**Kick-off memo: powder dispensing machine for test tubes**

Materials laboratories that screen powder mixtures still weigh most samples by hand. It is slow, and the operator breathes the dust. They want an enclosed machine that doses several powders by weight into test tubes and mixes them unattended. We plan to build 20 a year.

**The work**
- Glass test tubes, 20 mm outside and 200 mm long, round-bottomed, with a code on the lowest quarter. A loading holds at least 50. A tube with its contents may make a handled load of 0.3 kg.
- Five powders on board, at least 1.5 litres of each, fed at 0.8 ml/s or faster.
- The recorded weight must be good to 1 mg while the machine runs.
- Fetching a tube, identifying it and setting it down for weighing takes 20 s at most.
- At least two tubes can be mixed at once.
- An operator changes a powder, and cleans what it touched, without tools.

**The place**
- An ordinary laboratory with fine powder in the air.
- At most 1800 mm of wall. The machine must pass a double door 1250 mm wide and 2100 mm high; a status lamp on top may come off for this.
- At most 500 kg, moved over a flat floor by two people without lifting gear.
- 220 V, 50 Hz, single phase, 2 kW at most. Electrical equipment to IEC 60204-1. Nobody may be able to reach moving axes.

**Cost and means**
- Aim for a build cost of EUR 40,000, bought parts included.
- We are a small machine builder working from stock metal. There is no money for dies or moulds, and two fitters assemble each machine.

**Design reasoning**

## What the brief fixes first

A 7 × 7 rack holds 49 tubes, one too few, so I take the next square, 8 × 8 at 33 mm pitch. The stations stand in one strip along the front: code reader, rack, tube sensor, weighing place, two mixers. From reader to right-hand mixer is 970 mm. A third mixer at the same 255 mm pitch would widen the 1625 mm cabinet to 1880 mm, past the limit.

The load cases are a limit stop at 6 m/s² from 300 mm/s, a jam at motor peak, and a balance that must not feel either.

## Where the balance and the powders go

| Question | Chosen | Alternative, and why it loses |
|---|---|---|
| Five powders, one tube | A slide brings each feeder to one balance | Five fixed feeders need five weighing modules, against the cost aim |
| Balance height | Below the deck; tube rim 118 mm above it | On the deck, mounts, slab, module, holder floor and tube put the rim at 30 + 50 + 90 + 14 + 200 = 384 mm. Everything above rises 266 mm, and 1862 mm becomes 2128: too high for the door |
| Tube handling | Y-X-Z gantry | A jointed arm behind the hoppers needs about 870 mm of reach and takes a large share of the cost |
| Bridge drive | One screw, left end | A second screw, servo and drive square the bridge better, but cost more |
| Electrics | Under the deck, behind the front doors | There is room at the rear too, but then the whole machine must be rolled off its wall to reach a drive or a fuse |
| Main switch | Right side panel, 89 mm behind the front corner, 615 mm up | Above the inlet at the rear it is out of reach and, at 555 mm, 45 mm too low. On the control panel the cover leaves 15 mm behind the switch, and the 9 mm supply cable needs about 30 mm to turn; it would also climb live through the powder chamber |

The deck is 15 mm aluminium, 68 kg. In steel it would weigh 130 kg more, which leaves little or no margin under 500 kg.

## One linear module, four axes

All four axes use a 140 mm wide aluminium channel with two size 15 rails, a 16 mm ball screw and a stainless cover. Common brackets and fixtures suit 20 machines a year.

| Axis | Working travel | Mass moved (estimate) × acceleration | Rated thrust |
|---|---|---|---|
| Y | 480 mm | 52 kg × 6 m/s² = 312 N | 360 N |
| X | 970 mm | 18 × 6 = 108 N | 450 N |
| Z | 365 mm | 4 × (9.8 + 6) = 63 N | 720 N, with brake |
| Feeder slide | 650 mm | 34 × 6 = 204 N | 1440 N |

Z's travel is set by the sunken balance. X has a 16 mm lead because its screw is 1150 mm between bearings. With a root of about 13.5 mm it whirls near 1900 rpm, and I allow four fifths of that, some 1500: 300 mm/s needs 1125 rpm at this lead, but 1800 at a 10 mm lead.

A limit stop takes 300² / (2 × 6000) = 7.5 mm; the sensors trip 10 mm before the buffers, leaving sensor and drive 8 ms to react, to be checked in their data sheets. Each fixed bearing pair is clamped by four M4 screws at 1.3 N m, about 5.9 kN, against the slide's peak thrust of 4.3 kN.

## Keeping a one-sided bridge square

The feet are 1320 mm apart. Beam and X base share the bending: 180 N at mid-span gives about 0.08 mm.

Squareness rests on two 6 mm dowels in each foot, 117 mm apart. Play of 0.1 mm would let the far end skew 0.1 / 117 × 1320 = 1.1 mm, most of the 1.6 mm that a rack hole's lead-in can catch. So feet, beam and (at the driven end only) X base are bolted up and their holes reamed together, leaving 0.02 mm, or 0.23 mm at the far end; the feet's fit on their carriages can add as much.

A jam at the right guide gives 1080 N × 1.32 m = 1430 N m. Shared by both feet, and ignoring screw friction, that is 6.1 kN a dowel and 215 MPa in shear. In the 4 mm dowels between foot and carriage it would be about 500 MPa, so there the screws' friction must carry part; that share must be worked out before release, the dowels thickened if it falls short, and the joint tested.

## From hopper to tube

Each hopper is 120 mm across; barrel and cone hold 1.78 litres to the brim. The auger's groove is 13.4 mm² and runs 36 mm a turn: 0.48 ml. At 120 rpm that is 0.96 ml/s. The gearmotor gives 1.3 N m, 1.8 at peak, through a coupling rated at 2. What a sticky powder needs must be tried.

The outlet is 6 mm above the tube's rim, and a spring-closed shutter covers it between doses. The slide's walls stop below the cover's eaves, so no slot faces falling powder.

The balance reads to 0.1 mg and carries 520 g; holder and loaded tube make about 0.4 kg. It stands on granite and rubber mounts, in a housing closed against the fan's air. A collar surrounds the holder without touching it.

## What the pieces are made of

| Pieces | Material | Process, and what it asks |
|---|---|---|
| Frame | 6063-T6 slotted profile, 40 mm | Sawn, drilled, tapped; nuts slide in the slots |
| Module bases | 6063-T6 channel | Sawn; underside, floor and rail shoulder milled |
| Deck, carriages, motor brackets, arm | 6061-T6 | Routed or milled from plate and block |
| Gantry posts | 5052-H32, 6061-T6, 6063-T6 | Laser-cut or sawn, welded; heads faced afterwards |
| Side panels, lower doors | Steel DC01, 1 and 1.2 mm | Laser-cut, folded with open corners, powder coated |
| Feeder bodies, tubes, augers, spindles | Stainless 316 | Milled or turned |
| Hoppers | Stainless 304, 1.5 mm | Cones spun, barrels sawn from tube, welded, polished |
| Rack plates, shutters, steady forks | Acetal | Milled or routed |
| Door panes; fixed windows | Polycarbonate; acrylic | Routed; laser-cut |
| Balance stand | Steel S235 | Sawn tube and laser-cut plate, welded |

Nothing needs a die or mould of our own, provided that the channel, beam and door sections are bought as catalogue profiles; the spun cones and lids need formers. Those three sections must still be found, or redrawn in stock plate. Servos, screws, rails, gripper, mixer drives, weighing module, sensors and controls are bought.

## Cables and stopping

Cables run from two electrics plates through ducts under the deck to four drag chains; those of the gantry's three axes rise inside its posts. The deck's cable holes have rubber seals. Only the ioniser's lead crosses the balance, clipped to the deck. The supply cable enters at the rear and lies on the floor as far as the main switch.

Nothing moves until three guard locks hold the chamber doors. A stop brakes the axes in 0.05 s; after 0.3 s the servo power drops, and only then can the locks open.

## Order of assembly and service

1. Base frame, floor, side panels, balance stand, wired plates and lower doors.
2. Deck, with upper posts and small fixtures already on it; at over 68 kg, the two fitters need a hoist.
3. Weighing fittings, rack, mixers and feeder row.
4. Gantry, windows, roof and panels.
5. Clear doors, cables, rear covers; then the earth, stop and balance tests.

The weighing module draws out through the lower doors while its slab stays level. A thumb screw frees each auger to the front; another frees each hopper.

## Check against the brief

| Target | Verdict |
|---|---|
| 50 tubes | Met: 64 |
| 0.3 kg handled | Met for Z thrust and balance capacity; grip to be tested |
| Five powders, 1.5 l each | Met: 1.78 l to the brim |
| 0.8 ml/s | 0.96 ml/s with a full groove; to be tested by powder |
| 1 mg while running | To be tested; readout 0.1 mg |
| 20 s to the balance | About 17 s of motion, starting at the far mixer (Z 1615 mm at 150 mm/s, plus 6 s across); with gripping and reading, to be tested; a device to turn the code to the reader must still be added |
| Two tubes mixed at once | Met: two mixers |
| Powder change without tools | Not yet met: feed tube, body and shutter are cleaned in place, which is to be tested; the mixer covers and draught shield need a hex key, so their screws must become thumb screws |
| Dusty room | Covers and inlet filter fitted; to be tested |
| Operator kept from dust | Not shown: the clear doors have gaps up to 3 mm without seals, and the chamber no extraction; one must be added |
| 1800 mm of wall | Met: 1657 over the main switch's handle |
| Door 1250 × 2100 mm | Met: 1101 over stop button and cable gland, 1862 without lamp |
| 500 kg | Met on estimate: 360 to 410 kg; to be weighed |
| Two people move it | Four castors; to be tested |
| 220 V, 2 kW | Servos 1200 W and 24 V supply 240 W, before losses; to be tested |
| IEC 60204-1, no reach to moving axes | Met, with the right lower door shut, for the main switch, which should be easy to reach and at least 600 mm up: it is 615 mm up, and the operator reaches it round the right front corner, with 1800 − 1657 = 143 mm of wall left for the hand; the rest to be tested |
| EUR 40,000 | To be costed before release; served by one balance, one bridge drive, the shared module and stock material |

I accept these weak spots, except the two marked open:
- The bridge's four reamed pieces stay one set; a spare must be reamed in place.
- Over the hoppers only the controller keeps Z up. The Z module then passes about 13 mm above the lid knobs. Open: a hard-wired interlock must be added.
- Hoppers have no gate, so they are emptied before lifting off.
- The 143 mm of wall that the machine leaves must stay clear on its right, for the main switch.
- The right lower door, while open, bars the way to the main switch, so the switch is turned off first; the breaker behind that door stays in reach. Open: the door must be hung from the middle post, or the switch moved.
- The roof sheet may sag about 4 mm of the 20 above the Z motor.
- The light curtain is too near to guard by itself; it only prevents a start while an arm is inside less than 430 mm above the deck; higher up, only the door locks do.

design.py (build123d, millimetres) builds the pieces and their assembly, and ends with product, the parts list, where each made piece names the folder of its shop programs. Part 1 of 6:

FILE: design.py
"""High-throughput powder dispensing system.

A Y-X-Z gantry carries test tubes from a rack to a balance; a slide brings one of five screw feeders over the tube.
"""

import math
from functools import cache
from itertools import product as combinations

from build123d import *


# ---- Cabinet
WIDTH, DEPTH, HEIGHT = 1624, 1038, 1860
BAR, SLOT, LIP, SLOT_FLOOR, CORE = 40, 8.2, 4, 7.5, 6.8  # 40 x 40 profile, slot 8
HALF = BAR / 2
CAP_T = 3
BASE_Z, BASE_TOP, SPACER_T, DECK_T = 100, 690, 10, 15
DECK_UNDER = BASE_TOP + SPACER_T
DECK, TOP = DECK_UNDER + DECK_T, HEIGHT - CAP_T
POST_X, POST_Y = WIDTH / 2 - HALF, DEPTH / 2 - HALF
IN_X, IN_Y = POST_X - HALF, POST_Y - HALF
LOW_RAIL, HIGH_RAIL, MID_RAIL, HEADER_RAIL, TOP_RAIL = BASE_Z + HALF, BASE_TOP - HALF, 1366, 1643, TOP - HALF
MID_POST_X, REAR_MULLION_X = 394, 215
BASE_OPENING = HIGH_RAIL - LOW_RAIL - BAR
BASE_MIDDLE = (HIGH_RAIL + LOW_RAIL) / 2
WIDE_BAY, NARROW_BAY = MID_POST_X - HALF + IN_X, IN_X - MID_POST_X - HALF
WIDE_BAY_X, NARROW_BAY_X = WIDE_BAY / 2 - IN_X, IN_X - NARROW_BAY / 2
UPPER_OPENING, HEADER_OPENING = TOP_RAIL - MID_RAIL - BAR, TOP_RAIL - HEADER_RAIL - BAR
UPPER_MIDDLE, HEADER_MIDDLE = (TOP_RAIL + MID_RAIL) / 2, (TOP_RAIL + HEADER_RAIL) / 2
STRIP_START = DECK + 30
LONG_BOLTS, SIDE_BOLTS = (-650, -300, 300, 650), (-300, 300)  # deck and roof
ROOF_RAIL_Y = 285  # carries the roof, just behind the Z motor's sweep
CASTOR_X, CASTOR_Y, CASTOR_PLATE_T, CASTOR_HOLES, WHEEL_D, WHEEL_TRAIL = 700, 450, 8, 50, 75, 22
FOOT_X, FOOT_Y, FOOT_CONE, FOOT_STEM = 595, 385, 46, (58, 120)  # the wheel swivels past a raised foot
CASTOR_PLATE_BOLTS = ((560, POST_Y), (760, POST_Y), (POST_X, 410))
PAN_T, PAN_DEPTH, PAN_BOLTS = 1, 28, 0.6  # bolts span this share of a panel's length
PANEL_T, FLOOR_T, ROOF_T, WINDOW_T, WINDOW_LAP = 1.5, 1.5, 1.5, 5, 10
WINDOW_H, WINDOWS = MID_RAIL - HALF - DECK, {"Side": 2 * IN_Y, "Wide rear": REAR_MULLION_X - HALF + IN_X, "Narrow rear": IN_X - REAR_MULLION_X - HALF}
TAB_L, TAB_H, TAB_SLOT, WINDOW_TABS = 240, 6, 6, {"Side": (-150, 150), "Wide rear": (-185, 185), "Narrow rear": (0,)}  # they stand in slots of the deck
FLOOR = LOW_RAIL + HALF + FLOOR_T
BLOCK_REACH = 9  # panel screw from the edge of its opening
HEADER_SCREW_X, HEADER_SCREW_Z = (-350, 0, 350), (-42, 42)
CONTROL_SCREW_X, CONTROL_SCREW_Z = (-125, 125), (-100, 100)
SCREEN_W, SCREEN_H, SCREEN_CUT, SCREEN_Z = 271, 213, (260, 202), 22
SCREEN_DEPTH, SCREEN_CLAMPS = 32, ((-80, -90), (80, -90), (-80, 90), (80, 90))
BUTTON_HOLE, BUTTON_Z, BUTTON_X, STOP_X, PILOT_Z = 22.3, -135, (-105, -35, 34), 103, 152
COVER_BOLTS = (-100, 100)
TOWER_AT, TOWER_H, TOWER_D, LENS_H, TOWER_RING, TOWER_HOLES, TOWER_WAY = (603, -345), 355, 54, 49, 5, 38, 12
LAMP_AT, LAMP_L, LAMP_HOLE = (-100, -455), 800, 4.8  # its screws stand far apart, in holes to ISO 273 coarse
INLET_W, FAN_Z, FAN_HOLES, INLET_Z = 250, 0, 105, -160  # the fixed panel at the rear
MAIN_SWITCH = (430, 220)  # on the right side panel, forward and up from its middle
REAR_COVERS = {"Lower rear panel": (-IN_X, -HALF), "Service panel": (HALF, IN_X - INLET_W)}  # their edges; they unscrew from outside
REAR_COVER_FOLD, REAR_COVER_SCREW_IN, REAR_COVER_EARTH = 14, 30, (-100, 160)
AIR_INLET, FILTER, FILTER_T, FILTER_SCREWS = (-500, -360), 140, 10, (-82, 82)
CONTROL_EARTH, INLET_EARTH, DECK_EARTH, FLANGE_EARTH, LOCK_WASHER_T = (0, -100), (-80, 160), (170, 420), 12, 0.5

# ---- Doors
DOOR_GAP, DOOR_CLEAR, RIM_W, RIM_T, RIM_WALL, RIM_PORT, GROOVE, GROOVE_W, PANE_T = 2.5, 3, 32, 20, 6, 8, 8, 5.5, 5
MAIN_DOOR = ((WIDE_BAY - DOOR_CLEAR) / 2 - DOOR_GAP, HEADER_RAIL - HALF - DECK - 2 * DOOR_CLEAR)
NARROW_DOOR = (NARROW_BAY - 2 * DOOR_GAP, MID_RAIL - HALF - DECK - 2 * DOOR_CLEAR)
LOWER_DOOR = (IN_X - HALF - 2 * DOOR_GAP, BASE_OPENING - 2 * DOOR_GAP)
MAIN_DOOR_Z, NARROW_DOOR_Z = (HEADER_RAIL - HALF + DECK) / 2, (MID_RAIL - HALF + DECK) / 2
MAIN_HINGES, NARROW_HINGES, LOWER_HINGES = (-310, 0, 310), (-214, 214), (-188, 188)
HINGE_W, HINGE_H, HINGE_T, HINGE_PIVOT, HINGE_HOLES, DOOR_SWING = 62, 46, 7, 8, 25, 150
LOWER_DOOR_T, LATCH_X, LATCH_CUT, LATCH_SPINDLE, LATCH_SCREWS = 1.2, 66, (22, 80), 30, (-47, 47)
LATCH_GRIP, DOOR_STOP_T, DOOR_STOP_H, DOOR_STOP_Z = BAR + 0.8, 10, 15, 250
SWITCH, SWITCH_HOLES, MAGNET_T, MAGNET_HOLES, TONGUE, TONGUE_SWING = (90, 40, 28), 70, 10, 26, (16, 25, 3), 8  # guard locks
SWITCH_Y = RIM_T + MAGNET_T + SWITCH[1] / 2 - DEPTH / 2
SWITCH_X = (-IN_X + DOOR_GAP + MAIN_DOOR[0] / 2, MID_POST_X - HALF - DOOR_GAP - MAIN_DOOR[0] / 2, NARROW_BAY_X)

# ---- Linear module: x along the screw from the motor bracket's face, z up from the underside
MODULE_W, MODULE_H, MODULE_FLOOR, MODULE_WALL, END_CAP_T = 140, 88, 10, 4, 2
RAIL_Y, RAIL_PITCH, RAIL_SIZE, GUIDE_H, GUIDE_L, GUIDE_HOLES = 44, 60, 15, 28, 61, 26  # HGH15CA; the rails are ordered with any two holes within 0.3 of their distance, and checked on receipt
DATUM_Y, DATUM_W, DATUM_H, TOE_H = RAIL_Y + RAIL_SIZE / 2, 4, 3, 5  # the master rail and the toes of both bearing blocks lie against this shoulder
SCREW_D, SCREW_Z, NUT_D, NUT_FLANGE, NUT_PCD, NUT_NOTCH, NUT_LENGTHS = 16, 44, 28, 48, 38, 18, {5: 38, 10: 47, 16: 45}  # SFS16, by lead
LONG_CARRIAGE, SHORT_CARRIAGE, CARRIAGE_W, SLAB_TOP, WING_Y, WING_W, WING_TOP = 124, 62, 128, 70, 57, 14, 92
BRACKET_L, BRACKET_W, BRACKET_TOP, IDLE_L, BUFFER, BUFFER_D, BUFFER_Y, BUFFER_Z = 73, 88, 87, 28, 8, 18, 35, 48
BRACKET_BOLT_X, IDLE_BOLT_X, BRACKET_BOLT_Y, BRACKET_BOLT_SEAT, COVER_SCREW_Y, RETAINER_HOLES = (10, 63), (-21, -7), 35, 46.5, 24, 28
BEARING_NIP, BEARING_FLOAT = 0.4, 2  # the fixed pair stands proud of its seat; the idle bearing is free by so much each way
RETAINER_T, RETAINER_SINK = 6, 2.25  # its screws are countersunk, to clear those of the ball nut when the buffers give
LOCK_THREAD = 12  # the locknut's thread runs on under the bearing, so that the nut clamps the inner rings
COVER_W, COVER_T, COVER_SCREW_X, COVER_JOINT, COUPLING_X, MOTOR_COVER_SCREW_Y = 96, 1, IDLE_L / 2, 22, 41, 32
DOWEL_D, DOWEL_L, DOWEL_PROUD, DOWEL_PLAY, DOWEL_GRIP, FLAT = 4, 16, 6, 0.1, 0.02, 0.5
SERVO, SERVO_PILOT, SERVO_PCD, SERVO_SHAFT, SERVO_PLUG = 60, 50, 70, 14, 130  # 60 mm servo flange
MOUNT_Y, END_SCREW_Y, SENSOR_OUTLET = 20, 58, 110
SENSOR_ENDS, SENSOR_W, SENSOR_H, SENSOR_FACE, SENSOR_HOLES = (-28, 8), 20, 8, -17, (-6.5, 6.5)  # flat sensor 36 x 20 x 8, from its screws
SENSOR_SHIFT, SENSOR_Y, SENSOR_LEAD_Y = 4, 16, 9  # it is set in its slots, by a key that passes beside the ball screw
SENSOR_TAIL, SENSOR_TAIL_H = -8, 6  # inside a module its tail is lower, so that the dog passes over its screws
DOG_L, SENSOR_GAP, SENSOR_EARLY, HOME_STEP = 10, 1, 3, 50  # a sensor switches so far before the dog reaches the middle of its face
OVERTRAVEL, LIMIT_LEAD = 20, 10  # how far from a buffer the last working place lies, and the limit trips

SIDE_X, SIDE_Z, SIDE_FRONT, SIDE_REAR = 660, 1170, -440, 470
POST_W, POST_T, POST_PLATE, POST_HOLE, POST_HOLE_Z, POST_BOLT_X = 80, 4, 12, 40, 1126, 51
FRONT_POST_Y, FRONT_POST_TOP, FRONT_POST_BOTTOM, FRONT_HOLE_Y = -435, 260, 335, -385
REAR_POST_Y, REAR_POST_L, REAR_HOLE_Y = 365, 100, 415
FRONT_POST_BOLTS, REAR_POST_BOLTS, FRONT_CAP_TAPS, REAR_CAP_TAPS = (-420, -115), (380, 450), (-410, -195), (385, 420)
POST_H = SIDE_Z - DECK - 2 * POST_PLATE
Y_TRAVEL, Y_LEAD, Y_REAR = 520, 10, 360
BRIDGE_Y = Y_REAR - OVERTRAVEL
BRIDGE_L, BRIDGE_FOOT_T, BEAM_H, BEAM_WALL, BEAM_SIDE, BRIDGE_BOLT = 1500, 25, 40, 3, 5, 30
BRIDGE_DOWELS, BRIDGE_DOWEL_D, BRIDGE_DOWEL_L, BRIDGE_DOWEL_SEAT, BRIDGE_PLAY = ((-55, -MOUNT_Y), (55, MOUNT_Y)), 6, 60, 12, 0.02  # they keep the bridge square
BRIDGE_FOOT_Z = SIDE_Z + WING_TOP
BEAM_Z = BRIDGE_FOOT_Z + BRIDGE_FOOT_T
X_Z, X_TRAVEL, X_LEAD = BEAM_Z + BEAM_H, 1010, 16
SADDLE_X = OVERTRAVEL - X_TRAVEL / 2
STRIP_L, STRIP_T, STRIP_Z, STRIP_SCREWS = 1400, 6, 20, (-660, -30, 660)
X_LIMIT = X_TRAVEL / 2 + MODULE_W / 2 - LIMIT_LEAD + SENSOR_EARLY  # the back plate is the dog of these sensors
X_SENSORS = [x - SENSOR_FACE for x in (-X_LIMIT, -400, X_LIMIT)]
SADDLE_Z, SADDLE_T, SADDLE_FRONT, SADDLE_REAR, PLATE_T = X_Z + WING_TOP, 15, -87, 68, 12
BACK_PLATE_Z, Z_MOUNTS, SADDLE_BOLTS, GUSSET, GUSSET_BOLTS = (1300, 1560), (1320, 1530), (-50, 0, 50), 120, (45, 85)
Z_Y = BRIDGE_Y + SADDLE_FRONT - PLATE_T
Z_TRAVEL, Z_LEAD, Z_TOP, ARM_W, ARM_HEAD, ARM_L = 405, 5, 1615, 95, 136, 355
ARM_Z = Z_TOP - OVERTRAVEL
GRIPPER_W, GRIPPER_D, GRIPPER_H, GRIPPER_Z, GRIPPER_BOLTS = 78, 40, 55, 1237, (10, 66)
GRIPPER_Y = Z_Y - WING_TOP - PLATE_T - GRIPPER_D / 2
JAW_X, JAW_T, JAW_RODS, JAW_OPEN, JAW_SHUT, JAW_GAP = 65, 15, ((-10, 43), (10, 26)), 3, 7, 30
FINGER_W, FINGER_Z, FINGER_H, FINGER_TIP, FINGER_BOLTS, PAD_T = 14, -25, 22, 38, (-19, -9), 1

# ---- Drag chains
CHAIN_H, CHAIN_SIDE, CHAIN_FLOOR, CHAIN_END_L, CHAIN_SCREWS, CHAIN_INNER, CHAIN_R = 20, 5, 2, 40, (-12, 0), {"Wide": 30, "Narrow": 20}, 75
LOOP_BRACKET_T, LOOP_BRACKET_HOLES, SHELF_Z, CHAIN_OUT = 2, (-12, 12), -10, 25  # CHAIN_OUT: the chain's middle, from the face that carries it
CHAIN_RISE = SHELF_Z + CHAIN_H / 2  # the chain's middle, over the bracket's screws
LOOP_Z, SADDLE_LOOP_Z, Y_CHAIN_END, X_CHAIN_END, SLIDE_CHAIN_END, CARRIER_LOOP_X = BRIDGE_FOOT_Z + 14, 10, 110, 0, -110, -80
Z_CHAIN_X, Z_CHAIN_END, ARM_CHAIN_END, EAR_X, EAR_H = -88, 1482, 100, -105, 48
Y_TRAY, X_TRAY, SLIDE_TRAY, TRAY_T, TRAY_SCREWS, SLIDE_TRAY_SCREW = (-230, 300), (-540, 600), (-500, -80), 1.5, 200, -490
CLIP_REACH, CLIP_RISE, CLIP_T, ARM_CLIPS = 9, 5, 1.5, (-70, -250)

# ---- Hopper row
HOPPERS, HOPPER_PITCH, ROW_X, HOPPER_Y = 5, 135, 130, 190
HOPPER_X = tuple((k - (HOPPERS - 1) / 2) * HOPPER_PITCH for k in range(HOPPERS))
HOPPER_D, HOPPER_T, BARREL_H, CONE_H, CONE_RIM, NECK_D, NECK_TOP = 120, 1.5, 140, 48, 5, 34, 66
LID_T, LID_SKIRT, FILLER_AT, FILLER_D, GASKET_T, GASKET_W, GASKET_SQUEEZE, RIM_LEAD = 1, 8, (-16, 30), 25, 2, 3, 0.8, 1
SLIDE_Y, SLIDE_TRAVEL, SLIDE_LEAD, SLIDE_MOUNTS = 170, 690, 5, (-579, -250, 0, 385)
SLIDE_WALL_H, SLIDE_COVER_W, SLIDE_SKIRT, SLIDE_WING_Y, SLIDE_GAP = 56, 152, 15, 87, 2.5  # the cover overhangs the walls, and the carriage reaches out under its eaves
CARRIER_L, CARRIER_Y, CARRIER_Z = 590, (105, 285), DECK + WING_TOP
FEEDER_W, FEEDER_Y, FEEDER_Z, FEEDER_BOLTS = 44, (-30, 50), (-29, 24), ((-15, -22), (15, 22))
FEEDER_DOWEL_D, FEEDER_DOWELS = 3, (-22, 24)
AUGER_Z = CARRIER_Z + PLATE_T - FEEDER_Z[0]
SOCKET_D, SOCKET_Z, THROAT_D, THUMB_Z, THUMB_L, VIBRATOR_Z, VIBRATOR_PLUG, HOOD_SCREW_Z = 32, 10, 16, 19, 8, 45, 15, -20
FEED_TUBE_D, FEED_BORE, FEED_TUBE_Y, SPIGOT_D, SPIGOT_GRIP, OUTLET_D, OUTLET_Y = 18, 14, (-286, -10), 17, 0.05, 10, -260
PLUG_D, PLUG_L, PLUG_KNOB, PLUG_PLAY, PLUG_BUSH, PLUG_SCREW_Y = 14.2, 19, 8, 0.05, 10, -281
AUGER_D, AUGER_Y, JOURNAL_D, FLUTE_Y, FLUTE_D, FLUTE_DEPTH, FLUTE_PITCH = 13, (-276, 26), 6, (-266, 4), 8, 2.5, 10  # 0.5 ml a turn
RELIEF_D, RELIEF_L, HEX, HEX_L, HEX_PLAY = 7.5, 9, 6, 8, 0.1
SPINDLE_D, SPINDLE_END, SEAL_Y, BEARING_Y = 8, 66, 28, 36
SHUTTER_D, SHUTTER_Y, SHUTTER_PLAY, SHUTTER_STROKE, ROD_L = 22, (-269, -245), 0.2, 15, 240
SOLENOID, SOLENOID_Y, SOLENOID_SCREWS, PLUNGER_D, PLUNGER_OUT = (26, 50, 30), -26, ((-12, -21), (14, -21)), 10, 20
ROD_X = -(FEEDER_W + SOLENOID[0]) / 2
FEEDER_RETAINER_HOLES, GEARBOX_Y, GEARBOX_PCD, GEAR_BRACKET_T, GEAR_BRACKET_BOLTS = 31, 87, 32, 3, (17, 65)
HOOD_L, HOOD_FRONT, HOOD_T, HOOD_SCREW_X = 640, -205, 1, 15

# ---- Weighing station
DOSE_X, DOSE_Y, RIM_GAP = 50, HOPPER_Y + OUTLET_Y, 4
TUBE_D, TUBE_L, GRIP_DEPTH, RELEASE_DROP = 20, 200, 25, 1  # the gripper lets go so far over the balance's seat
STAND, STAND_T, STAND_LEG, STAND_LEGS, STAND_BOLTS, SLAB, SLAB_T = 280, 5, 40, 220, (240, 120), 250, 50
MOUNT_PITCH, MOUNT_D, MOUNT_H, MOUNT_STUD, MOUNT_THREAD, LEVEL_GAP, LEVEL_STUD = 140, 30, 30, 20, 8, 15, 45
CROSS_RAIL_X = (DOSE_X - STAND_BOLTS[0] / 2, DOSE_X + STAND_BOLTS[0] / 2)
HOLDER_D, HOLDER_BORE, HOLDER_H, HOLDER_FLOOR, CELL_H, CELL_BOLTS = 28, 21.6, 130, 14, 90, (100, 160)
PAN_Z = AUGER_Z - SHUTTER_D / 2 - RIM_GAP - TUBE_L - HOLDER_FLOOR
SLAB_Z = PAN_Z - CELL_H - SLAB_T
LEG_L = SLAB_Z - MOUNT_H - LEVEL_GAP - FLOOR - 2 * STAND_T
HOUSING, HOUSING_H, HOUSING_WALL, HOUSING_LID_T, HOUSING_TIES, HOUSING_WAY, CELL_PLUG_Z = (160, 240), 97, 2, 4, ((-72, -110), (72, 110)), 60, 45
HOUSING_LAP, HOUSING_PLAY, HOUSING_STUD, HOUSING_STUD_IN, HOUSING_TAB_Y = 16, 0.3, 125, 12, (-70, -50)
COLLAR_D, COLLAR_BORE, COLLAR_SEAT, COLLAR_FLANGE, COLLAR_MOUTH, COLLAR_GAP, COLLAR_SEAL_Z = 40, 34, 44, 50, 25, 4, -8
SHIELD_W, SHIELD_Y, SHIELD_H, SHIELD_T, SHIELD_SCREWS, SHIELD_SCREW_Z = 126, (-290, -30), 118, 1, (-20, 20), 22
SPILL_T, IONISER_Y, IONISER_BOLTS = 2, -170, (-40, 40)

# ---- Rack and fixtures
RACK_AT, RACK, RACK_ROWS, RACK_PITCH, NEST_T, RACK_BASE_T, RACK_TOP_T = (-313, -237), 285, 8, 33, 10, 15, 6
PILLAR_W, PILLAR_T, PILLAR_H, PILLAR_X, PILLAR_HOLES, NEST_BOLTS, RACK_HOLE, RACK_NOTCH = 44, 12, 72, 82, 28, 200, 21.2, (100, 8)
RACK_PINS, RACK_PIN_D, RACK_PIN_L, RACK_PIN_LEAD = ((-132, 0), (132, 33)), 6, 24, 2  # the rack goes on one way round only
PILLAR_Y = (RACK - PILLAR_T) / 2
READER_AT, READER_POST, READER_H, READER_PLATE, READER_BOLTS = (-502, -200), 25, 130, (66, 60, 6), (12, 44)
READER_W, READER_WINDOW, READER_WINDOW_D, READING_DISTANCE = 54, (17, 30), 26, 75
SENSOR_AT, SENSOR_BLOCK, SENSOR_BOLTS = (-85, -165), (44, 20, 80), (-14, 14)
TUBE_SENSOR, TUBE_SENSOR_LENSES, SENSING_DISTANCE = (42, 20, 72), (28, 52), 16
STOP_BOX_AT, STOP_BOX, STOP_BOX_BOLTS = (-560, -408), 70, (-24, 24)
CURTAIN_X, CURTAIN_Y, CURTAIN_H, CURTAIN_FIELD, CURTAIN_CAP_T = 748, -455, 440, (30, 430), 8
MIXER_X, MIXER_Y, MIXER, MIXER_H, MIXER_TOP_T, MIXER_TIES, MIXER_BOLTS = (230, 485), -325, 110, 118, 8, ((-46, -46), (46, 46)), (-40, 40)
TABLE_Y, TABLE_W, TABLE_L, TABLE_H, TABLE_T, TABLE_BOLTS = 145, 124, 140, 130, 10, (-50, 50)  # from the mixer's axis
ORBIT, CUP_Z, CUP_FLOOR, CUP_H = 1.5, 54, 8, 26
STEADY_TRAVEL, STEADY_BOLTS, STEADY_H, FORK_T, FORK_BOLTS, FORK_BOLT_Y, FORK_RIM = 45, (-35, 35), 32, 8, (-15, 15), -45, 17
MIXER_COVER, MIXER_COVER_T, MIXER_COVER_SCREWS, MIXER_PORT = (102, 116), 1.5, 90, 70

# ---- Electrics, on two plates close behind the lower doors, with the balance in reach between them; places are x and height
PLATE_Y, BACKPLATE_T, BACKPLATE_FLANGE, BACKPLATE_BOLT_IN, AIR_WINDOW = -240, 2.5, 28, 17, (625, 682)
BACKPLATES = {"Backplate": (-765, -105), "Supply plate": (205, 665)}
DIN_RAILS = {"DIN rail": (-730, -170), "Supply rail": (240, 620)}
DRIVE_Z, DIN_Z, DUCT_Z, DUCT_X, DUCT, DUCT_SCREWS = 500, 260, 370, (-740, 660), (40, 60), (-720, -130, 230, 620)
WAY_X, WAY_W, RISER_SCREWS, DUCT_WALL, DUCT_FLOOR = (-605, -155, 250, 610), 60, (420, 600), 1.5, 2  # four cable ways: up a plate, then fore and aft under the deck
DECK_DUCT_Y, DECK_DUCT_H, HANGER_Y, HANGER_H, HANGER_STUD, IONISER_CLIP_X = (-410, 380), 25, (-390, 60, 360), 70, 6, -20
DECK_DUCT_Z = DECK_UNDER - HANGER_H - DUCT_FLOOR
SERVO_DRIVE_X, STEPPER_DRIVE_X, STATION_DRIVE_X = (-730, -670, -540, -480), (-420, -370, -320, -270, -220), (310, 360)
SERVO_DRIVE, STEPPER_DRIVE = (40, 150, 150, 5), (34, 105, 76, 3)  # width, height, depth, plugs
DIN_UNITS = {"Breaker": (580, 36, 85, 70), "Mains filter": (500, 50, 100, 60), "Contactor": (-690, 45, 80, 85), "Power supply": (410, 63, 125, 113),
             "PLC": (-420, 175, 90, 83), "Safety relay": (-565, 68, 100, 110), "Motor relay": (-635, 45, 80, 75), "Terminal strip": (-255, 120, 60, 45),
             "Earth bar": (305, 130, 60, 45)}  # x, width, height, depth
BOARD_AT, BOARD, BOARD_HOLES, BOARD_T, STANDOFF_H = (480, 480), (100, 70), (90, 60), 1.6, 10
BOARD_INLET, BOARD_OUTLETS = (-40, 0), tuple((34, y) for y in (21, 7, -7, -21))
PLATE_EARTHS, DRIVE_EARTH = ((-150, 260), (635, 260)), (-14, -62)
SERVO_CABLE, STEPPER_CABLE, SIGNAL_CABLE, SENSOR_CABLE, EARTH_CABLE = 7, 5, 4, 3.5, 3.6  # outside; earth leads are 2.5 mm2

LEAD_IN = 0.5
PITCH = {3: 0.5, 4: 0.7, 5: 0.8, 6: 1, 8: 1.25, 16: 2}
CLEARANCE = {3: 3.4, 4: 4.5, 5: 5.5, 6: 6.6, 8: 9}
COUNTERBORE = {3: 6.5, 4: 7.5, 5: 9.5, 6: 11, 8: 14.5}
CLINCH_HOLE = {4: 5.4, 5: 6.4}
RIGHT, LEFT, REAR, FRONT, UP, DOWN = (1, 0, 0), (-1, 0, 0), (0, 1, 0), (0, -1, 0), (0, 0, 1), (0, 0, -1)
ORIGIN, SIDES = [(0, 0, 0)], (-1, 1)


# ---- Features that all pieces use

def both(size):
    return (-size, size)


def grid(*sizes):
    """All points that the given coordinates make; each is one number or several."""
    return list(combinations(*(s if isinstance(s, (tuple, list)) else (s,) for s in sizes)))


def row(count, pitch, middle=0):
    return [middle + (k - (count - 1) / 2) * pitch for k in range(count)]


def ribbon(middle, sizes):
    """Where cables of these diameters lie side by side."""
    start = middle - (sum(sizes) + 0.4 * (len(sizes) - 1)) / 2
    return [start + sum(sizes[:k]) + 0.4 * k + d / 2 for k, d in enumerate(sizes)]


def square_on(circle):
    """Where four holes at 45 degrees on a pitch circle lie."""
    return both(circle / 2 * math.cos(math.radians(45)))


def facing(point, way, along=None):
    return Location(Plane(origin=point, x_dir=along, z_dir=way))


def block(x, y, z, mode=Mode.ADD):
    with Locations((x[0], y[0], z[0])):
        Box(x[1] - x[0], y[1] - y[0], z[1] - z[0], align=Align.MIN, mode=mode)


def boss(points, way, d, height):
    with Locations(*(facing(p, way) for p in points)):
        Cylinder(d / 2, height, align=(Align.CENTER, Align.CENTER, Align.MIN))


def hole(points, way, d, depth):
    """Holes whose mouths lie at the points and look that way."""
    with Locations(*(facing(p, way) for p in points)):
        Cylinder(d / 2, depth, align=(Align.CENTER, Align.CENTER, Align.MAX), mode=Mode.SUBTRACT)


def tapped(points, way, size, depth):
    """Blind threads, drilled two and a half pitches deeper."""
    hole(points, way, size, depth)
    hole(points, way, size - PITCH[size], depth + 2.5 * PITCH[size])


def counterbored(points, way, size, depth, sunk=None):
    hole(points, way, CLEARANCE[size], depth)
    hole(points, way, COUNTERBORE[size], sunk or size + 0.5)


def seat(point, way, d, depth, lead=LEAD_IN):
    """A bore with a lead-in."""
    hole([point], way, d, depth)
    with Locations(facing(point, way)):
        Cone(d / 2, d / 2 + lead, lead, align=(Align.CENTER, Align.CENTER, Align.MAX), mode=Mode.SUBTRACT)


def blend(piece, axis, points, radius):
    """Rounds the inside corners that run along the axis through the points."""
    for point in points:
        fillet(min(piece.edges().filter_by(axis), key=lambda edge: edge.distance_to(point)), radius)


def outline(plane, points, *voids):
    with BuildSketch(plane) as sketch:
        Polygon(*points, align=None)
        for void in voids:
            Polygon(*void, align=None, mode=Mode.SUBTRACT)
    return sketch.sketch


def rounded(plane, width, height, radius, wall=0):
    with BuildSketch(plane) as sketch:
        RectangleRounded(width, height, radius)
        if wall:
            RectangleRounded(width - 2 * wall, height - 2 * wall, radius - wall, mode=Mode.SUBTRACT)
    return sketch.sketch


def turned(points, axis=Axis.Z):
    """A body of revolution from its half section (radius, height)."""
    across = Vector(UP if axis.direction.X else RIGHT)
    revolve(outline(Plane(axis.position, x_dir=across, z_dir=across.cross(axis.direction)), points), axis)


def folded(plane, points, t):
    """The section of a sheet along its middle line; the bends are square, with an inside radius of t."""
    points = [Vector(p) for p in points]
    ways = [(b - a).normalized() for a, b in zip(points, points[1:])]
    sides = [Vector(-w.Y, w.X) * t / 2 for w in ways]
    shifts = [sides[0], *(a + b for a, b in zip(sides, sides[1:])), sides[-1]]
    with BuildSketch(plane) as sketch:
        Polygon(*(p - s for p, s in zip(points, shifts)), *[p + s for p, s in zip(points, shifts)][::-1], align=None)
        for corner, before, after in zip(points[1:], ways, ways[1:]):
            inward = (after - before) * t / 2
            for spot, radius in ((corner + inward, t), (corner - inward, 2 * t)):
                fillet(sketch.vertices().sort_by_distance(spot)[0], radius)
    return sketch.sketch


def pan(length, width, depth, t):
    """A sheet on z = 0 with four flanges folded up, and open corners."""
    for plane, span, run in ((Plane.XZ, length, width), (Plane.YZ, width, length)):
        edge = (span - t) / 2
        extrude(folded(plane, [(-edge, depth), (-edge, t / 2), (edge, t / 2), (edge, depth)], t), run / 2 - 2.5 * t, both=True)


def octagon(size, corner):
    a, b = size / 2, size / 2 - corner
    return [(a, -b), (a, b), (b, a), (-b, a), (-a, b), (-a, -b), (-b, -a), (b, -a)]


def quarter_turns(points):
    return [[(x * c - y * s, x * s + y * c) for x, y in points] for c, s in ((1, 0), (0, 1), (-1, 0), (0, -1))]


# ---- Frame

SLOT_SIDE = [(HALF, -HALF + 1), (HALF, -SLOT / 2), (HALF - LIP, -SLOT / 2), (HALF - LIP, -8), (18, -8), (18, -10.8), (12.5, -10.8), (SLOT_FLOOR, -5.8)]
PROFILE = [p for side in quarter_turns(SLOT_SIDE + [(x, -y) for x, y in SLOT_SIDE[::-1]]) for p in side]
PROFILE_VOIDS = [side for side in quarter_turns([(12.5, 12.5), (18, 12.5), (18, 18), (12.5, 18)])]
END_THREAD = 20


def profile(length, tapped_ends=(0, 1), across=(), along=(), mullion=None):
    """Slotted profile along z. across, along: key holes through it in x and y; mullion: where a sunk M8 screw passes."""
    with BuildPart() as piece:
        extrude(outline(Plane.XY, PROFILE, *PROFILE_VOIDS), length)
        hole(ORIGIN, DOWN, CORE, length)
        for end in tapped_ends:
            hole([(0, 0, end * length)], UP if end else DOWN, 8, END_THREAD)
        if across:
            hole(grid(HALF, 0, across), RIGHT, CLEARANCE[6], BAR)
        if along:
            hole(grid(0, HALF, along), REAR, CLEARANCE[6], BAR)
        if mullion:
            counterbored([(HALF, 0, mullion)], RIGHT, 8, BAR, HALF - SLOT_FLOOR)
    return piece.part


def make_base_post():
    keys = (LOW_RAIL - BASE_Z, HIGH_RAIL - BASE_Z)
    return profile(BASE_TOP - BASE_Z, (), keys, keys)


def make_base_rail():
    return profile(2 * IN_X, along=[IN_X + x for x in CROSS_RAIL_X], mullion=IN_X)


def make_side_rail():
    return profile(2 * IN_Y)


def make_top_side_rail():
    return profile(2 * IN_Y, along=(IN_Y + ROOF_RAIL_Y,))


def make_roof_rail():
    return profile(2 * IN_X)


def make_base_mullion():
    return profile(BASE_OPENING)


def make_upper_post():
    keys = [z - DECK for z in (MID_RAIL, HEADER_RAIL, TOP_RAIL)]
    return profile(TOP - DECK, (0,), keys, keys[::2])


def make_mid_post():
    return profile(TOP_RAIL - HALF - DECK, across=(MID_RAIL - DECK, HEADER_RAIL - DECK))


def make_rear_mullion():
    return profile(MID_RAIL - HALF - DECK)


def make_rear_rail():
    return profile(2 * IN_X, mullion=IN_X + REAR_MULLION_X)


def make_top_rail():
    return profile(2 * IN_X, mullion=IN_X + MID_POST_X)


def make_header_rail():
    return profile(WIDE_BAY)


def make_control_rail():
    return profile(NARROW_BAY)


def slot_strip(length):
    """Barbed cover strip along x; z = 0 is the profile's face."""
    side = [(5, 0.5), (5, 0), (SLOT / 2, 0), (SLOT / 2, -LIP), (SLOT / 2 + 0.4, -LIP), (3.7, -LIP - 1.5), (3.2, -LIP - 1.5), (3.2, -0.5)]
    with BuildPart() as piece:
        extrude(outline(Plane.YZ, side + [(-y, z) for y, z in side[::-1]]), length / 2, both=True)
    return piece.part


def slot_nut(size, holes=(0,)):
    """T-slot nut along x; z = 0 is the profile's face."""
    side = [(3.9, -1), (3.9, -LIP), (8, -LIP), (8, -8), (4.5, -11.5)]
    with BuildPart() as piece:
        extrude(outline(Plane.YZ, side + [(-y, z) for y, z in side[::-1]]), max(holes) + 9, both=True)
        hole(grid(holes, 0, 0), UP, size, 12)
    return piece.part


def make_panel_block():
    with BuildPart() as piece:
        block(both(8), (-8, HALF - PANEL_T), (0, 2 * BLOCK_REACH))
        block(both(8), both(4), (-LIP, 0))
        block(both(8), both(7), (-LIP - 3, -LIP))
        hole([(0, HALF - PANEL_T, BLOCK_REACH)], REAR, 4, 12)
    return piece.part


def make_post_cap():
    with BuildPart() as piece:
        extrude(rounded(Plane.XY, BAR, BAR, 2), CAP_T)
        boss(ORIGIN, DOWN, CORE + 0.08, 8)
    return piece.part


def make_castor_plate():
    bolts = [(x - CASTOR_X, y - CASTOR_Y, CASTOR_PLATE_T / 2) for x, y in CASTOR_PLATE_BOLTS]
    with BuildPart() as piece:
        extrude(outline(Plane.XY, [(-155, 59), (-125, -85), (-85, -85), (-40, -42), (60, -42), (80, -54), (102, -54), (102, 59)]), CASTOR_PLATE_T / 2, both=True)
        fillet(piece.edges().filter_by(Axis.Z), 6)
        hole(bolts, UP, CLEARANCE[8], CASTOR_PLATE_T)
        hole(grid(both(CASTOR_HOLES / 2), both(CASTOR_HOLES / 2), CASTOR_PLATE_T / 2), UP, 8, CASTOR_PLATE_T)
        hole([(FOOT_X - CASTOR_X, FOOT_Y - CASTOR_Y, CASTOR_PLATE_T / 2)], UP, 16, CASTOR_PLATE_T)
    return piece.part


def make_castor_fork():
    top, axle = BASE_Z - CASTOR_PLATE_T, WHEEL_D / 2
    with BuildPart() as piece:
        extrude(rounded(Plane.XY.offset(top), 68, 68, 8), -3)
        hole(grid(both(CASTOR_HOLES / 2), both(CASTOR_HOLES / 2), top), UP, CLEARANCE[8], 3)
        boss([(0, 0, top - 3)], DOWN, 52, 8)
        extrude(outline(Plane.XZ, [(-30, top - 11), (-22, 58), (WHEEL_TRAIL - 10, axle - 10), (WHEEL_TRAIL + 12, axle - 10), (38, 56), (30, top - 11)]), 17, both=True)
        block(both(45), both(14), (0, top - 14), Mode.SUBTRACT)
        boss([(WHEEL_TRAIL, -18, axle)], REAR, 10, 36)
    return piece.part


def make_castor_wheel():
    r = WHEEL_D / 2
    with BuildPart() as piece:
        turned([(5.05, -13.5), (12, -13.5), (14, -9), (26, -9), (28, -13), (r - 3, -13), (r, -10), (r, 10), (r - 3, 13), (28, 13), (26, 9), (14, 9), (12, 13.5), (5.05, 13.5)], Axis.Y)
    return piece.part


def make_levelling_foot():
    with BuildPart() as piece:
        turned([(0, 0), (57, 0), (57, 9), (52, 15), (20, FOOT_CONE - 6), (14, FOOT_CONE), (0, FOOT_CONE)])
        with BuildSketch(Plane.XY.offset(FOOT_CONE)):
            RegularPolygon(12, 6, major_radius=False)
        extrude(amount=FOOT_STEM[0] - FOOT_CONE)
        boss(ORIGIN, UP, 16, FOOT_STEM[1])
    return piece.part


def spacer(length, bolts, posts):
    with BuildPart() as piece:
        block(both(length / 2), both(HALF), (0, SPACER_T))
        hole(grid(bolts, 0, SPACER_T), UP, CLEARANCE[8], SPACER_T)
        if posts:
            hole(grid(posts, 0, SPACER_T), UP, COUNTERBORE[8], SPACER_T)
    return piece.part


def make_long_spacer():
    return spacer(WIDTH, LONG_BOLTS, (-POST_X, REAR_MULLION_X, MID_POST_X, POST_X))


def make_side_spacer():
    return spacer(2 * IN_Y, SIDE_BOLTS, ())


UPPER_POSTS = grid(both(POST_X), both(POST_Y))
MULLIONS = [(MID_POST_X, -POST_Y), (REAR_MULLION_X, POST_Y)]
RIM_BOLTS = grid(LONG_BOLTS, both(POST_Y)) + grid(both(POST_X), SIDE_BOLTS)
ROOF_BOLTS = RIM_BOLTS + grid(LONG_BOLTS, ROOF_RAIL_Y)
HANGERS, IONISER_CLIP = grid(WAY_X, HANGER_Y), (IONISER_CLIP_X, IONISER_Y - CLIP_REACH)
POST_BOLTS = [(side * SIDE_X + x, y) for side in SIDES for x, y in grid(both(POST_BOLT_X), FRONT_POST_BOLTS + REAR_POST_BOLTS)]
TABLE_LEG_X = both((TABLE_W - TABLE_T) / 2)
SLIDE_CHAIN_Y = CARRIER_Y[1] + CHAIN_OUT
SLIDE_LOOP_HOLE = (SLIDE_CHAIN_END + 60, SLIDE_CHAIN_Y)
READER_HOLE, IONISER_HOLE, STEADY_HOLES = (READER_AT[0], READER_AT[1] + 65), (DOSE_X, IONISER_Y), [(x + 75, MIXER_Y + TABLE_Y + 30) for x in MIXER_X]
SLIDE_HOLES = ((-SLIDE_TRAVEL / 2 - LONG_CARRIAGE / 2 - BUFFER - SERVO_PLUG, SLIDE_Y + 105), (-SLIDE_TRAVEL / 2 - LONG_CARRIAGE / 2 - BUFFER - SENSOR_OUTLET, SLIDE_Y + 90))
BACKPLATE_BOLTS = [(x, PLATE_Y - BACKPLATE_BOLT_IN) for left, right in BACKPLATES.values() for x in (left + 20, right - 20)]
WINDOW_PLACES = [("Side", facing((x, 0, DECK), RIGHT, REAR)) for x in both(POST_X)]
WINDOW_PLACES += [(kind, facing((side * (IN_X - WINDOWS[kind] / 2), POST_Y, DECK), FRONT, RIGHT)) for kind, side in (("Wide rear", -1), ("Narrow rear", 1))]
TAB_PLACES = [Pos(0, 0, -DECK_UNDER) * place * Pos(x, 0, 0) * Rot(-90, 0, 0) for kind, place in WINDOW_PLACES for x in WINDOW_TABS[kind]]

# Each way through the deck has a rubber seal: the hole's diameter, the cables that it grips, and its places
CABLE_SEALS = {"Cable seal": (12, (SIGNAL_CABLE,), [*grid(MIXER_X, MIXER_Y), *STEADY_HOLES, *grid(SWITCH_X, SWITCH_Y), READER_HOLE, IONISER_HOLE, SENSOR_AT, STOP_BOX_AT, SLIDE_HOLES[1]]),
               "Servo cable seal": (20, (SERVO_CABLE,), [SLIDE_HOLES[0]]),
               "Feeder cable seal": (44, (STEPPER_CABLE,) * HOPPERS, [SLIDE_LOOP_HOLE]),
               "Y cable seal": (44, (SIGNAL_CABLE, SERVO_CABLE, SENSOR_CABLE), [(-SIDE_X, FRONT_HOLE_Y)]),
               "Bridge cable seal": (44, (SENSOR_CABLE, SENSOR_CABLE, STEPPER_CABLE, SERVO_CABLE, SERVO_CABLE), [(-SIDE_X, REAR_HOLE_Y)]),
               "Panel cable seal": (44, (SIGNAL_CABLE,) * 3 + (EARTH_CABLE, 6) + (SIGNAL_CABLE,) * 2, [(SIDE_X, FRONT_HOLE_Y)])}
SEAL_RIB = {12: 0.7, 20: 0.7, 44: 1.7}  # how far its ribs are squeezed
SLIDE_TRAY_SCREWS = grid([SLIDE_TRAY_SCREW, *(SLIDE_CHAIN_END - x for x in CHAIN_SCREWS)], SLIDE_CHAIN_Y)


def near(middle, points):
    return [(middle[0] + x, middle[1] + y) for x, y in points]


def level(points, z):
    return [(x, y, z) for x, y in points]


def make_deck():
    mixers = [(x, MIXER_Y) for x in MIXER_X]
    threads = {8: POST_BOLTS,
               6: grid(SLIDE_MOUNTS, [SLIDE_Y + y for y in both(MOUNT_Y)]) + near(RACK_AT, grid(both(NEST_BOLTS / 2), both(NEST_BOLTS / 2))) + [p for m in mixers for p in near(m, MIXER_TIES)],
               5: [p for m in mixers for p in near(m, grid(MIXER_BOLTS, 0))],
               4: [(x + dx, SWITCH_Y) for x in SWITCH_X for dx in both(SWITCH_HOLES / 2)] + near(IONISER_HOLE, grid(IONISER_BOLTS, 0)) + SLIDE_TRAY_SCREWS + [DECK_EARTH]}
    passing = {8: UPPER_POSTS + MULLIONS,
               6: [READER_AT] + grid(both(CURTAIN_X), CURTAIN_Y),
               5: [p for m in mixers for p in near(m, grid(TABLE_LEG_X, [TABLE_Y + y for y in TABLE_BOLTS]))],
               4: near(SENSOR_AT, grid(SENSOR_BOLTS, 0)) + near(STOP_BOX_AT, grid(STOP_BOX_BOLTS, 0))}
    with BuildPart() as piece:
        block(both(WIDTH / 2), both(DEPTH / 2), (0, DECK_T))
        counterbored(level(RIM_BOLTS, DECK_T), UP, 8, DECK_T, 9)
        counterbored(level(BACKPLATE_BOLTS, DECK_T), UP, 5, DECK_T)
        for size, points in passing.items():
            hole(level(points, DECK_T), UP, CLEARANCE[size], DECK_T)
        for d, *_, points in (*threads.items(), *CABLE_SEALS.values()):
            hole(level(points, DECK_T), UP, d, DECK_T)
        tapped(level([*HANGERS, IONISER_CLIP], 0), DOWN, 4, 9)
        seat((DOSE_X, DOSE_Y, DECK_T), UP, COLLAR_SEAT, DECK_T, 1)
        with BuildSketch(*map(Plane, TAB_PLACES)):
            SlotCenterToCenter(TAB_L + 2, TAB_SLOT)
        extrude(amount=-TAB_H - 0.5, mode=Mode.SUBTRACT)
    return piece.part


# ---- Panels

STAND_BOLT_POINTS = grid(both(STAND_BOLTS[0] / 2), both(STAND_BOLTS[1] / 2))


def make_floor():
    lap = 10
    with BuildPart() as piece:
        with BuildSketch():
            Rectangle(2 * (IN_X + lap), 2 * (IN_Y + lap))
            with Locations(*grid((-POST_X, 0, POST_X), both(POST_Y))):
                Rectangle(BAR + 2, BAR + 2, mode=Mode.SUBTRACT)
            with Locations(*near((DOSE_X, DOSE_Y), STAND_BOLT_POINTS)):
                Circle(CLEARANCE[8] / 2, mode=Mode.SUBTRACT)
            with Locations(*near(AIR_INLET, grid(0, row(7, 16)))):
                SlotOverall(110, 8, mode=Mode.SUBTRACT)
            with Locations(*near(AIR_INLET, grid(FILTER_SCREWS, 0))):
                Circle(CLINCH_HOLE[4] / 2, mode=Mode.SUBTRACT)
            with Locations(*BACKPLATE_BOLTS):
                Circle(CLINCH_HOLE[5] / 2, mode=Mode.SUBTRACT)
        extrude(amount=FLOOR_T)
    return piece.part


def panel_bolts(length):
    return both(round(length * PAN_BOLTS / 2))


def flush_panel(length, height, t=PAN_T):
    """A pan that fills its opening, with the outer face on z = 0; its long flanges are bolted to the rails."""
    pan(length - 1, height, PAN_DEPTH, t)
    hole(grid(panel_bolts(length), height / 2, HALF), REAR, CLEARANCE[6], height)


def make_lower_side_panel():
    with BuildPart() as piece:
        flush_panel(2 * IN_Y, BASE_OPENING)
        hole([(0, BASE_OPENING / 2, FLANGE_EARTH)], REAR, 4, PAN_T)  # clinch stud M4
    return piece.part


def make_switch_panel():
    """The lower side panel on the right, with the main switch in reach from the front."""
    with BuildPart() as piece:
        add(make_lower_side_panel())
        hole([(*MAIN_SWITCH, 0)], DOWN, BUTTON_HOLE, PAN_T)
    return piece.part


def make_upper_side_panel():
    with BuildPart() as piece:
        flush_panel(2 * IN_Y, UPPER_OPENING)
    return piece.part


def make_upper_rear_panel():
    with BuildPart() as piece:
        flush_panel(2 * IN_X, UPPER_OPENING, PANEL_T)
    return piece.part


def rear_cover_screws(name):
    left, right = REAR_COVERS[name]
    return row(3, (right - left) / 2 - REAR_COVER_SCREW_IN)

def rear_cover(name):
    """Its outer face is z = 0; it is screwed to blocks in both rails, and its sides are folded in."""
    (left, right), t = REAR_COVERS[name], PANEL_T
    edge = (right - left - 1 - t) / 2
    with BuildPart() as piece:
        extrude(folded(Plane.XZ, [(-edge, REAR_COVER_FOLD), (-edge, t / 2), (edge, t / 2), (edge, REAR_COVER_FOLD)], t), (BASE_OPENING - 1) / 2, both=True)
        hole(grid(rear_cover_screws(name), both(BASE_OPENING / 2 - BLOCK_REACH), 0), DOWN, CLEARANCE[4], t)
        hole([(*REAR_COVER_EARTH, 0)], DOWN, 4, t)  # clinch stud M4
    return piece.part


def make_lower_rear_panel():
    return rear_cover("Lower rear panel")


def make_service_panel():
    return rear_cover("Service panel")


FAN_SCREWS = grid(both(FAN_HOLES / 2), row(2, FAN_HOLES, FAN_Z), 0)


def make_inlet_panel():
    with BuildPart() as piece:
        flush_panel(INLET_W, BASE_OPENING)
        hole([(0, INLET_Z, 0)], DOWN, 16.3, PAN_T)
        hole([(*INLET_EARTH, 0)], DOWN, 4, PAN_T)  # clinch stud M4
        hole(FAN_SCREWS, DOWN, CLEARANCE[4], PAN_T)
        with BuildSketch():
            with Locations(*grid(0, row(9, 11, FAN_Z))):
                SlotOverall(88, 6)
        extrude(amount=PAN_T, mode=Mode.SUBTRACT)
    return piece.part


def face_screws(width, height, xs, zs):
    """Screws of a flat panel: along its top and bottom, and along its sides."""
    return grid(xs, both(height / 2 - BLOCK_REACH)) + grid(both(width / 2 - BLOCK_REACH), zs)


HEADER_SCREWS = face_screws(WIDE_BAY, HEADER_OPENING, HEADER_SCREW_X, HEADER_SCREW_Z)
CONTROL_SCREWS = face_screws(NARROW_BAY, UPPER_OPENING, CONTROL_SCREW_X, CONTROL_SCREW_Z)


def make_header_panel():
    with BuildPart() as piece:
        Box(WIDE_BAY - 1, HEADER_OPENING - 1, PANEL_T, align=(Align.CENTER, Align.CENTER, Align.MAX))
        hole(level(HEADER_SCREWS, 0), UP, CLEARANCE[4], PANEL_T)
    return piece.part


def make_control_panel():
    with BuildPart() as piece:
        Box(NARROW_BAY - 1, UPPER_OPENING - 1, PANEL_T, align=(Align.CENTER, Align.CENTER, Align.MAX))
        hole(level(CONTROL_SCREWS, 0), UP, CLEARANCE[4], PANEL_T)
        hole([(*CONTROL_EARTH, 0)], UP, 4, PANEL_T)  # clinch stud M4
        hole(grid((*BUTTON_X, STOP_X), BUTTON_Z, 0) + [(0, PILOT_Z, 0)], UP, BUTTON_HOLE, PANEL_T)
        extrude(rounded(Plane((0, SCREEN_Z, 0)), *SCREEN_CUT, 1), -PANEL_T, mode=Mode.SUBTRACT)
    return piece.part


def make_control_cover():
    t, rail, deep = PAN_T, (TOP_RAIL - MID_RAIL) / 2, 36
    side = [(t / 2, rail + 12), (t / 2, rail - HALF), (deep, rail - HALF)]
    with BuildPart() as piece:
        extrude(folded(Plane.YZ, side + [(y, -z) for y, z in side[::-1]], t), 150, both=True)
        hole(grid(COVER_BOLTS, 0, both(rail)), FRONT, CLEARANCE[6], t)
    return piece.part


def make_roof():
    with BuildPart() as piece:
        with BuildSketch():
            Rectangle(WIDTH - 16, DEPTH - 16)
            with Locations(*UPPER_POSTS):
                Rectangle(BAR + 2, BAR + 2, mode=Mode.SUBTRACT)
        extrude(amount=ROOF_T)
        hole(level(ROOF_BOLTS, 0), DOWN, CLEARANCE[6], ROOF_T)
        hole(level(near(TOWER_AT, grid(both(TOWER_HOLES / 2), both(TOWER_HOLES / 2))), 0), DOWN, CLEARANCE[4], ROOF_T)
        hole(level(near(LAMP_AT, grid(both(LAMP_L / 2 - 50), 0)), 0), DOWN, LAMP_HOLE, ROOF_T)
        hole(level([TOWER_AT], 0), DOWN, TOWER_WAY, ROOF_T)
    return piece.part


def window(kind):
    with BuildPart() as piece:
        block(both(WINDOWS[kind] / 2 + WINDOW_LAP), (0, WINDOW_H + WINDOW_LAP), both(WINDOW_T / 2))
        with Locations(*grid(WINDOW_TABS[kind], -TAB_H / 2, 0)):
            Box(TAB_L, TAB_H, WINDOW_T)
    return piece.part


def window_gasket(kind):
    """A channel that fills the slot round the window's sides and top."""
    opening, deep = WINDOWS[kind], HALF - SLOT_FLOOR
    with BuildPart() as piece:
        block(both(opening / 2 + deep), (0, WINDOW_H + deep), both(SLOT / 2))
        block(both(opening / 2), (0, WINDOW_H), both(SLOT), Mode.SUBTRACT)
        add(window(kind), mode=Mode.SUBTRACT)
    return piece.part


def make_side_window():
    return window("Side")


def make_wide_rear_window():
    return window("Wide rear")


def make_narrow_rear_window():
    return window("Narrow rear")


# ---- Doors. The rim's section: x from the door's edge inward, y from its face back

RIM_HALF = [(0, 0), (RIM_W, 0), (RIM_W, (RIM_T - GROOVE_W) / 2), (RIM_W - GROOVE, (RIM_T - GROOVE_W) / 2)]
RIM = RIM_HALF + [(x, RIM_T - y) for x, y in RIM_HALF[::-1]]
RIM_VOID = [(13, RIM_WALL), (21, RIM_WALL), (21, RIM_T - RIM_WALL), (13, RIM_T - RIM_WALL)]
HINGE_HOLE_X = HALF - DOOR_GAP


def rim(length):
    extrude(outline(Plane.XY, RIM, RIM_VOID), length / 2, both=True)
    hole([(RIM_PORT, RIM_T / 2, length / 2)], UP, 5, length)


def hinge_holes(hinges):
    return [z + dz for z in hinges for dz in both(HINGE_HOLES / 2)]


def stile(height, hinges=()):
    with BuildPart() as piece:
        rim(height)
        counterbored(grid(0, RIM_T / 2, both(height / 2 - RIM_PORT)), LEFT, 6, RIM_W)
        if hinges:
            hole(grid(HINGE_HOLE_X, 0, hinge_holes(hinges)), FRONT, 5, RIM_WALL)
    return piece.part


def door_rail(width):
    length = width - 2 * RIM_W
    with BuildPart() as piece:
        rim(length)
        for end in SIDES:
            hole([(RIM_PORT, RIM_T / 2, end * length / 2)], (0, 0, end), 6, 18)
        hole(grid(HINGE_HOLE_X, RIM_T, both(MAGNET_HOLES / 2)), REAR, 4, RIM_WALL)
    return piece.part


def pane(width, height):
    inset = RIM_W - GROOVE + 0.5
    with BuildPart() as piece:
        Box(width - 2 * inset, height - 2 * inset, PANE_T)
    return piece.part


def make_main_hinge_stile():
    return stile(MAIN_DOOR[1], MAIN_HINGES)


def make_main_stile():
    return stile(MAIN_DOOR[1])


def make_main_door_rail():
    return door_rail(MAIN_DOOR[0])


def make_main_pane():
    return pane(*MAIN_DOOR)


def make_narrow_hinge_stile():
    return stile(NARROW_DOOR[1], NARROW_HINGES)


def make_narrow_stile():
    return stile(NARROW_DOOR[1])


def make_narrow_door_rail():
    return door_rail(NARROW_DOOR[0])


def make_narrow_pane():
    return pane(*NARROW_DOOR)


LATCH_FROM_HINGE = IN_X - LATCH_X


def make_lower_door():
    middle = DOOR_GAP + LOWER_DOOR[0] / 2
    with BuildPart() as piece:
        pan(*LOWER_DOOR, RIM_T, LOWER_DOOR_T)
        hole(grid(HALF - middle, hinge_holes(LOWER_HINGES), 0), DOWN, CLINCH_HOLE[5], LOWER_DOOR_T)
        hole([(-LOWER_DOOR[0] / 2, 0, FLANGE_EARTH)], LEFT, 4, LOWER_DOOR_T)  # clinch stud M4
        hole(grid(LATCH_FROM_HINGE - middle, LATCH_SCREWS, 0), DOWN, CLEARANCE[4], LOWER_DOOR_T)
        extrude(rounded(Plane((LATCH_FROM_HINGE - middle, 0, 0)), *LATCH_CUT, 2), LOWER_DOOR_T, mode=Mode.SUBTRACT)
    return piece.part


def make_door_stop():
    """Straddles the mullion from behind; the flanges of both lower doors land on its legs."""
    inner = HALF + 1.5
    with BuildPart() as piece:
        block(both(inner + DOOR_STOP_T), (RIM_T - BAR, DOOR_STOP_T), both(DOOR_STOP_H / 2))
        block(both(inner), (RIM_T - BAR, 0), both(DOOR_STOP_H / 2), Mode.SUBTRACT)
        fillet(piece.edges().filter_by(Axis.Z).filter_by_position(Axis.Y, -1, DOOR_STOP_T + 1), 2.5)
        hole(ORIGIN, FRONT, CLEARANCE[6], DOOR_STOP_T)
    return piece.part


def hinge_leaf(side):
    """The plate of a hinge leaf; the pin is the z axis, and the mounting face lies behind it."""
    face = HINGE_PIVOT - HINGE_T
    extrude(rounded(Plane((side * (HINGE_W / 4 + 3.75), HINGE_PIVOT, 0), x_dir=RIGHT, z_dir=FRONT), HINGE_W / 2 - 7.5, HINGE_H, 3), HINGE_T)
    for z in both(HINGE_HOLES / 2):
        hole([(side * HALF, face, z)], FRONT, CLEARANCE[5], HINGE_T)
        with Locations(facing((side * HALF, face, z), REAR)):
            Cone(5.6, 2.5, 3.1, align=(Align.CENTER, Align.CENTER, Align.MIN), mode=Mode.SUBTRACT)


def make_hinge_frame_leaf():
    stop = math.radians(DOOR_SWING)
    lug = [(r * math.cos(stop) + math.sin(stop), -r * math.sin(stop) + math.cos(stop)) for r in (15, 8)]
    with BuildPart() as piece:
        hinge_leaf(-1)
        for z in (-HINGE_H / 2, 10):
            boss([(0, 0, z)], UP, 14, HINGE_H / 2 - 10)
            block((-11, 0), (1, HINGE_PIVOT), (z, z + HINGE_H / 2 - 10))
        boss([(0, 0, -HINGE_H / 2)], UP, 5, HINGE_H)
        extrude(outline(Plane.XY, [(-14.5, 2), *lug, (-7.6, -1), (-7.6, 2)]), 9.5, both=True)
    return piece.part


def make_hinge_door_leaf():
    with BuildPart() as piece:
        hinge_leaf(1)
        boss([(0, 0, -9.9)], UP, 14, 19.8)
        block((0, 11), (1, HINGE_PIVOT), both(9.9))
        hole([(0, 0, 10)], UP, 5.1, 20)
    return piece.part


def make_latch_body():
    """z = 0 is the door's face, y is up."""
    with BuildPart() as piece:
        extrude(rounded(Plane((0, -16, 0)), 32, 140, 4), 7)
        chamfer(piece.edges().group_by(Axis.Z)[-1], 2)
        extrude(rounded(Plane.XY, LATCH_CUT[0] - 0.4, LATCH_CUT[1] - 0.4, 2), 0.1 - LATCH_GRIP)
        boss([(0, -70, 7)], UP, 18, 3)
        hole([(0, LATCH_SPINDLE, 7)], UP, 12.1, LATCH_GRIP + 7)
        block(both(1), (-74, -66), (1, 10), Mode.SUBTRACT)
        hole(grid(0, LATCH_SCREWS, 0), DOWN, 4, 6)
    return piece.part


def make_latch_handle():
    with BuildPart() as piece:
        extrude(rounded(Plane((0, -35, 7.1)), 19, 100, 4), 5)
        boss([(0, 0, 7.1)], DOWN, 12, LATCH_GRIP + 7.1)
        block(both(4), both(4), (-LATCH_GRIP - 3, -LATCH_GRIP))
    return piece.part


def make_latch_cam():
    with BuildPart() as piece:
        extrude(rounded(Plane((22, 0, -LATCH_GRIP)), 68, 20, 6), -3)
        block(both(4), both(4), (-LATCH_GRIP - 3, -LATCH_GRIP), Mode.SUBTRACT)
    return piece.part


def make_latch_key():
    with BuildPart() as piece:
        block(both(1), both(4), (1, 16))
        extrude(rounded(Plane.YZ.shift_origin((0, 0, 25)), 24, 20, 6), 2.5, both=True)
        extrude(rounded(Plane((2, -20, 26)), 22, 22, 6), 4)
        block((-1, 6), (-56, -30), (27, 29))
    return piece.part


def make_door_switch():
    """Its mouth is wide enough for the tongue's arc; the bolt inside is not drawn"""
    (w, d, h), (width, length, t) = SWITCH, TONGUE
    with BuildPart() as piece:
        block(both(w / 2), both(d / 2), (0, h))
        block(both(width / 2 + TONGUE_SWING), (-d / 2, length + 3 - d / 2), row(2, t + 3, DOOR_CLEAR + HINGE_HOLE_X), Mode.SUBTRACT)
        counterbored(grid(both(SWITCH_HOLES / 2), 0, h), UP, 4, h, 8)
    return piece.part


def make_door_magnet():
    width, length, t = TONGUE
    with BuildPart() as piece:
        block(both(20), (0, MAGNET_T), both(9))
        block(both(width / 2), (MAGNET_T, MAGNET_T + length), both(t / 2))
        hole([(0, MAGNET_T + length - width / 2, t / 2)], UP, width / 2, t)  # for the bolt
        counterbored(grid(both(MAGNET_HOLES / 2), MAGNET_T, 0), REAR, 4, MAGNET_T, 5)
    return piece.part
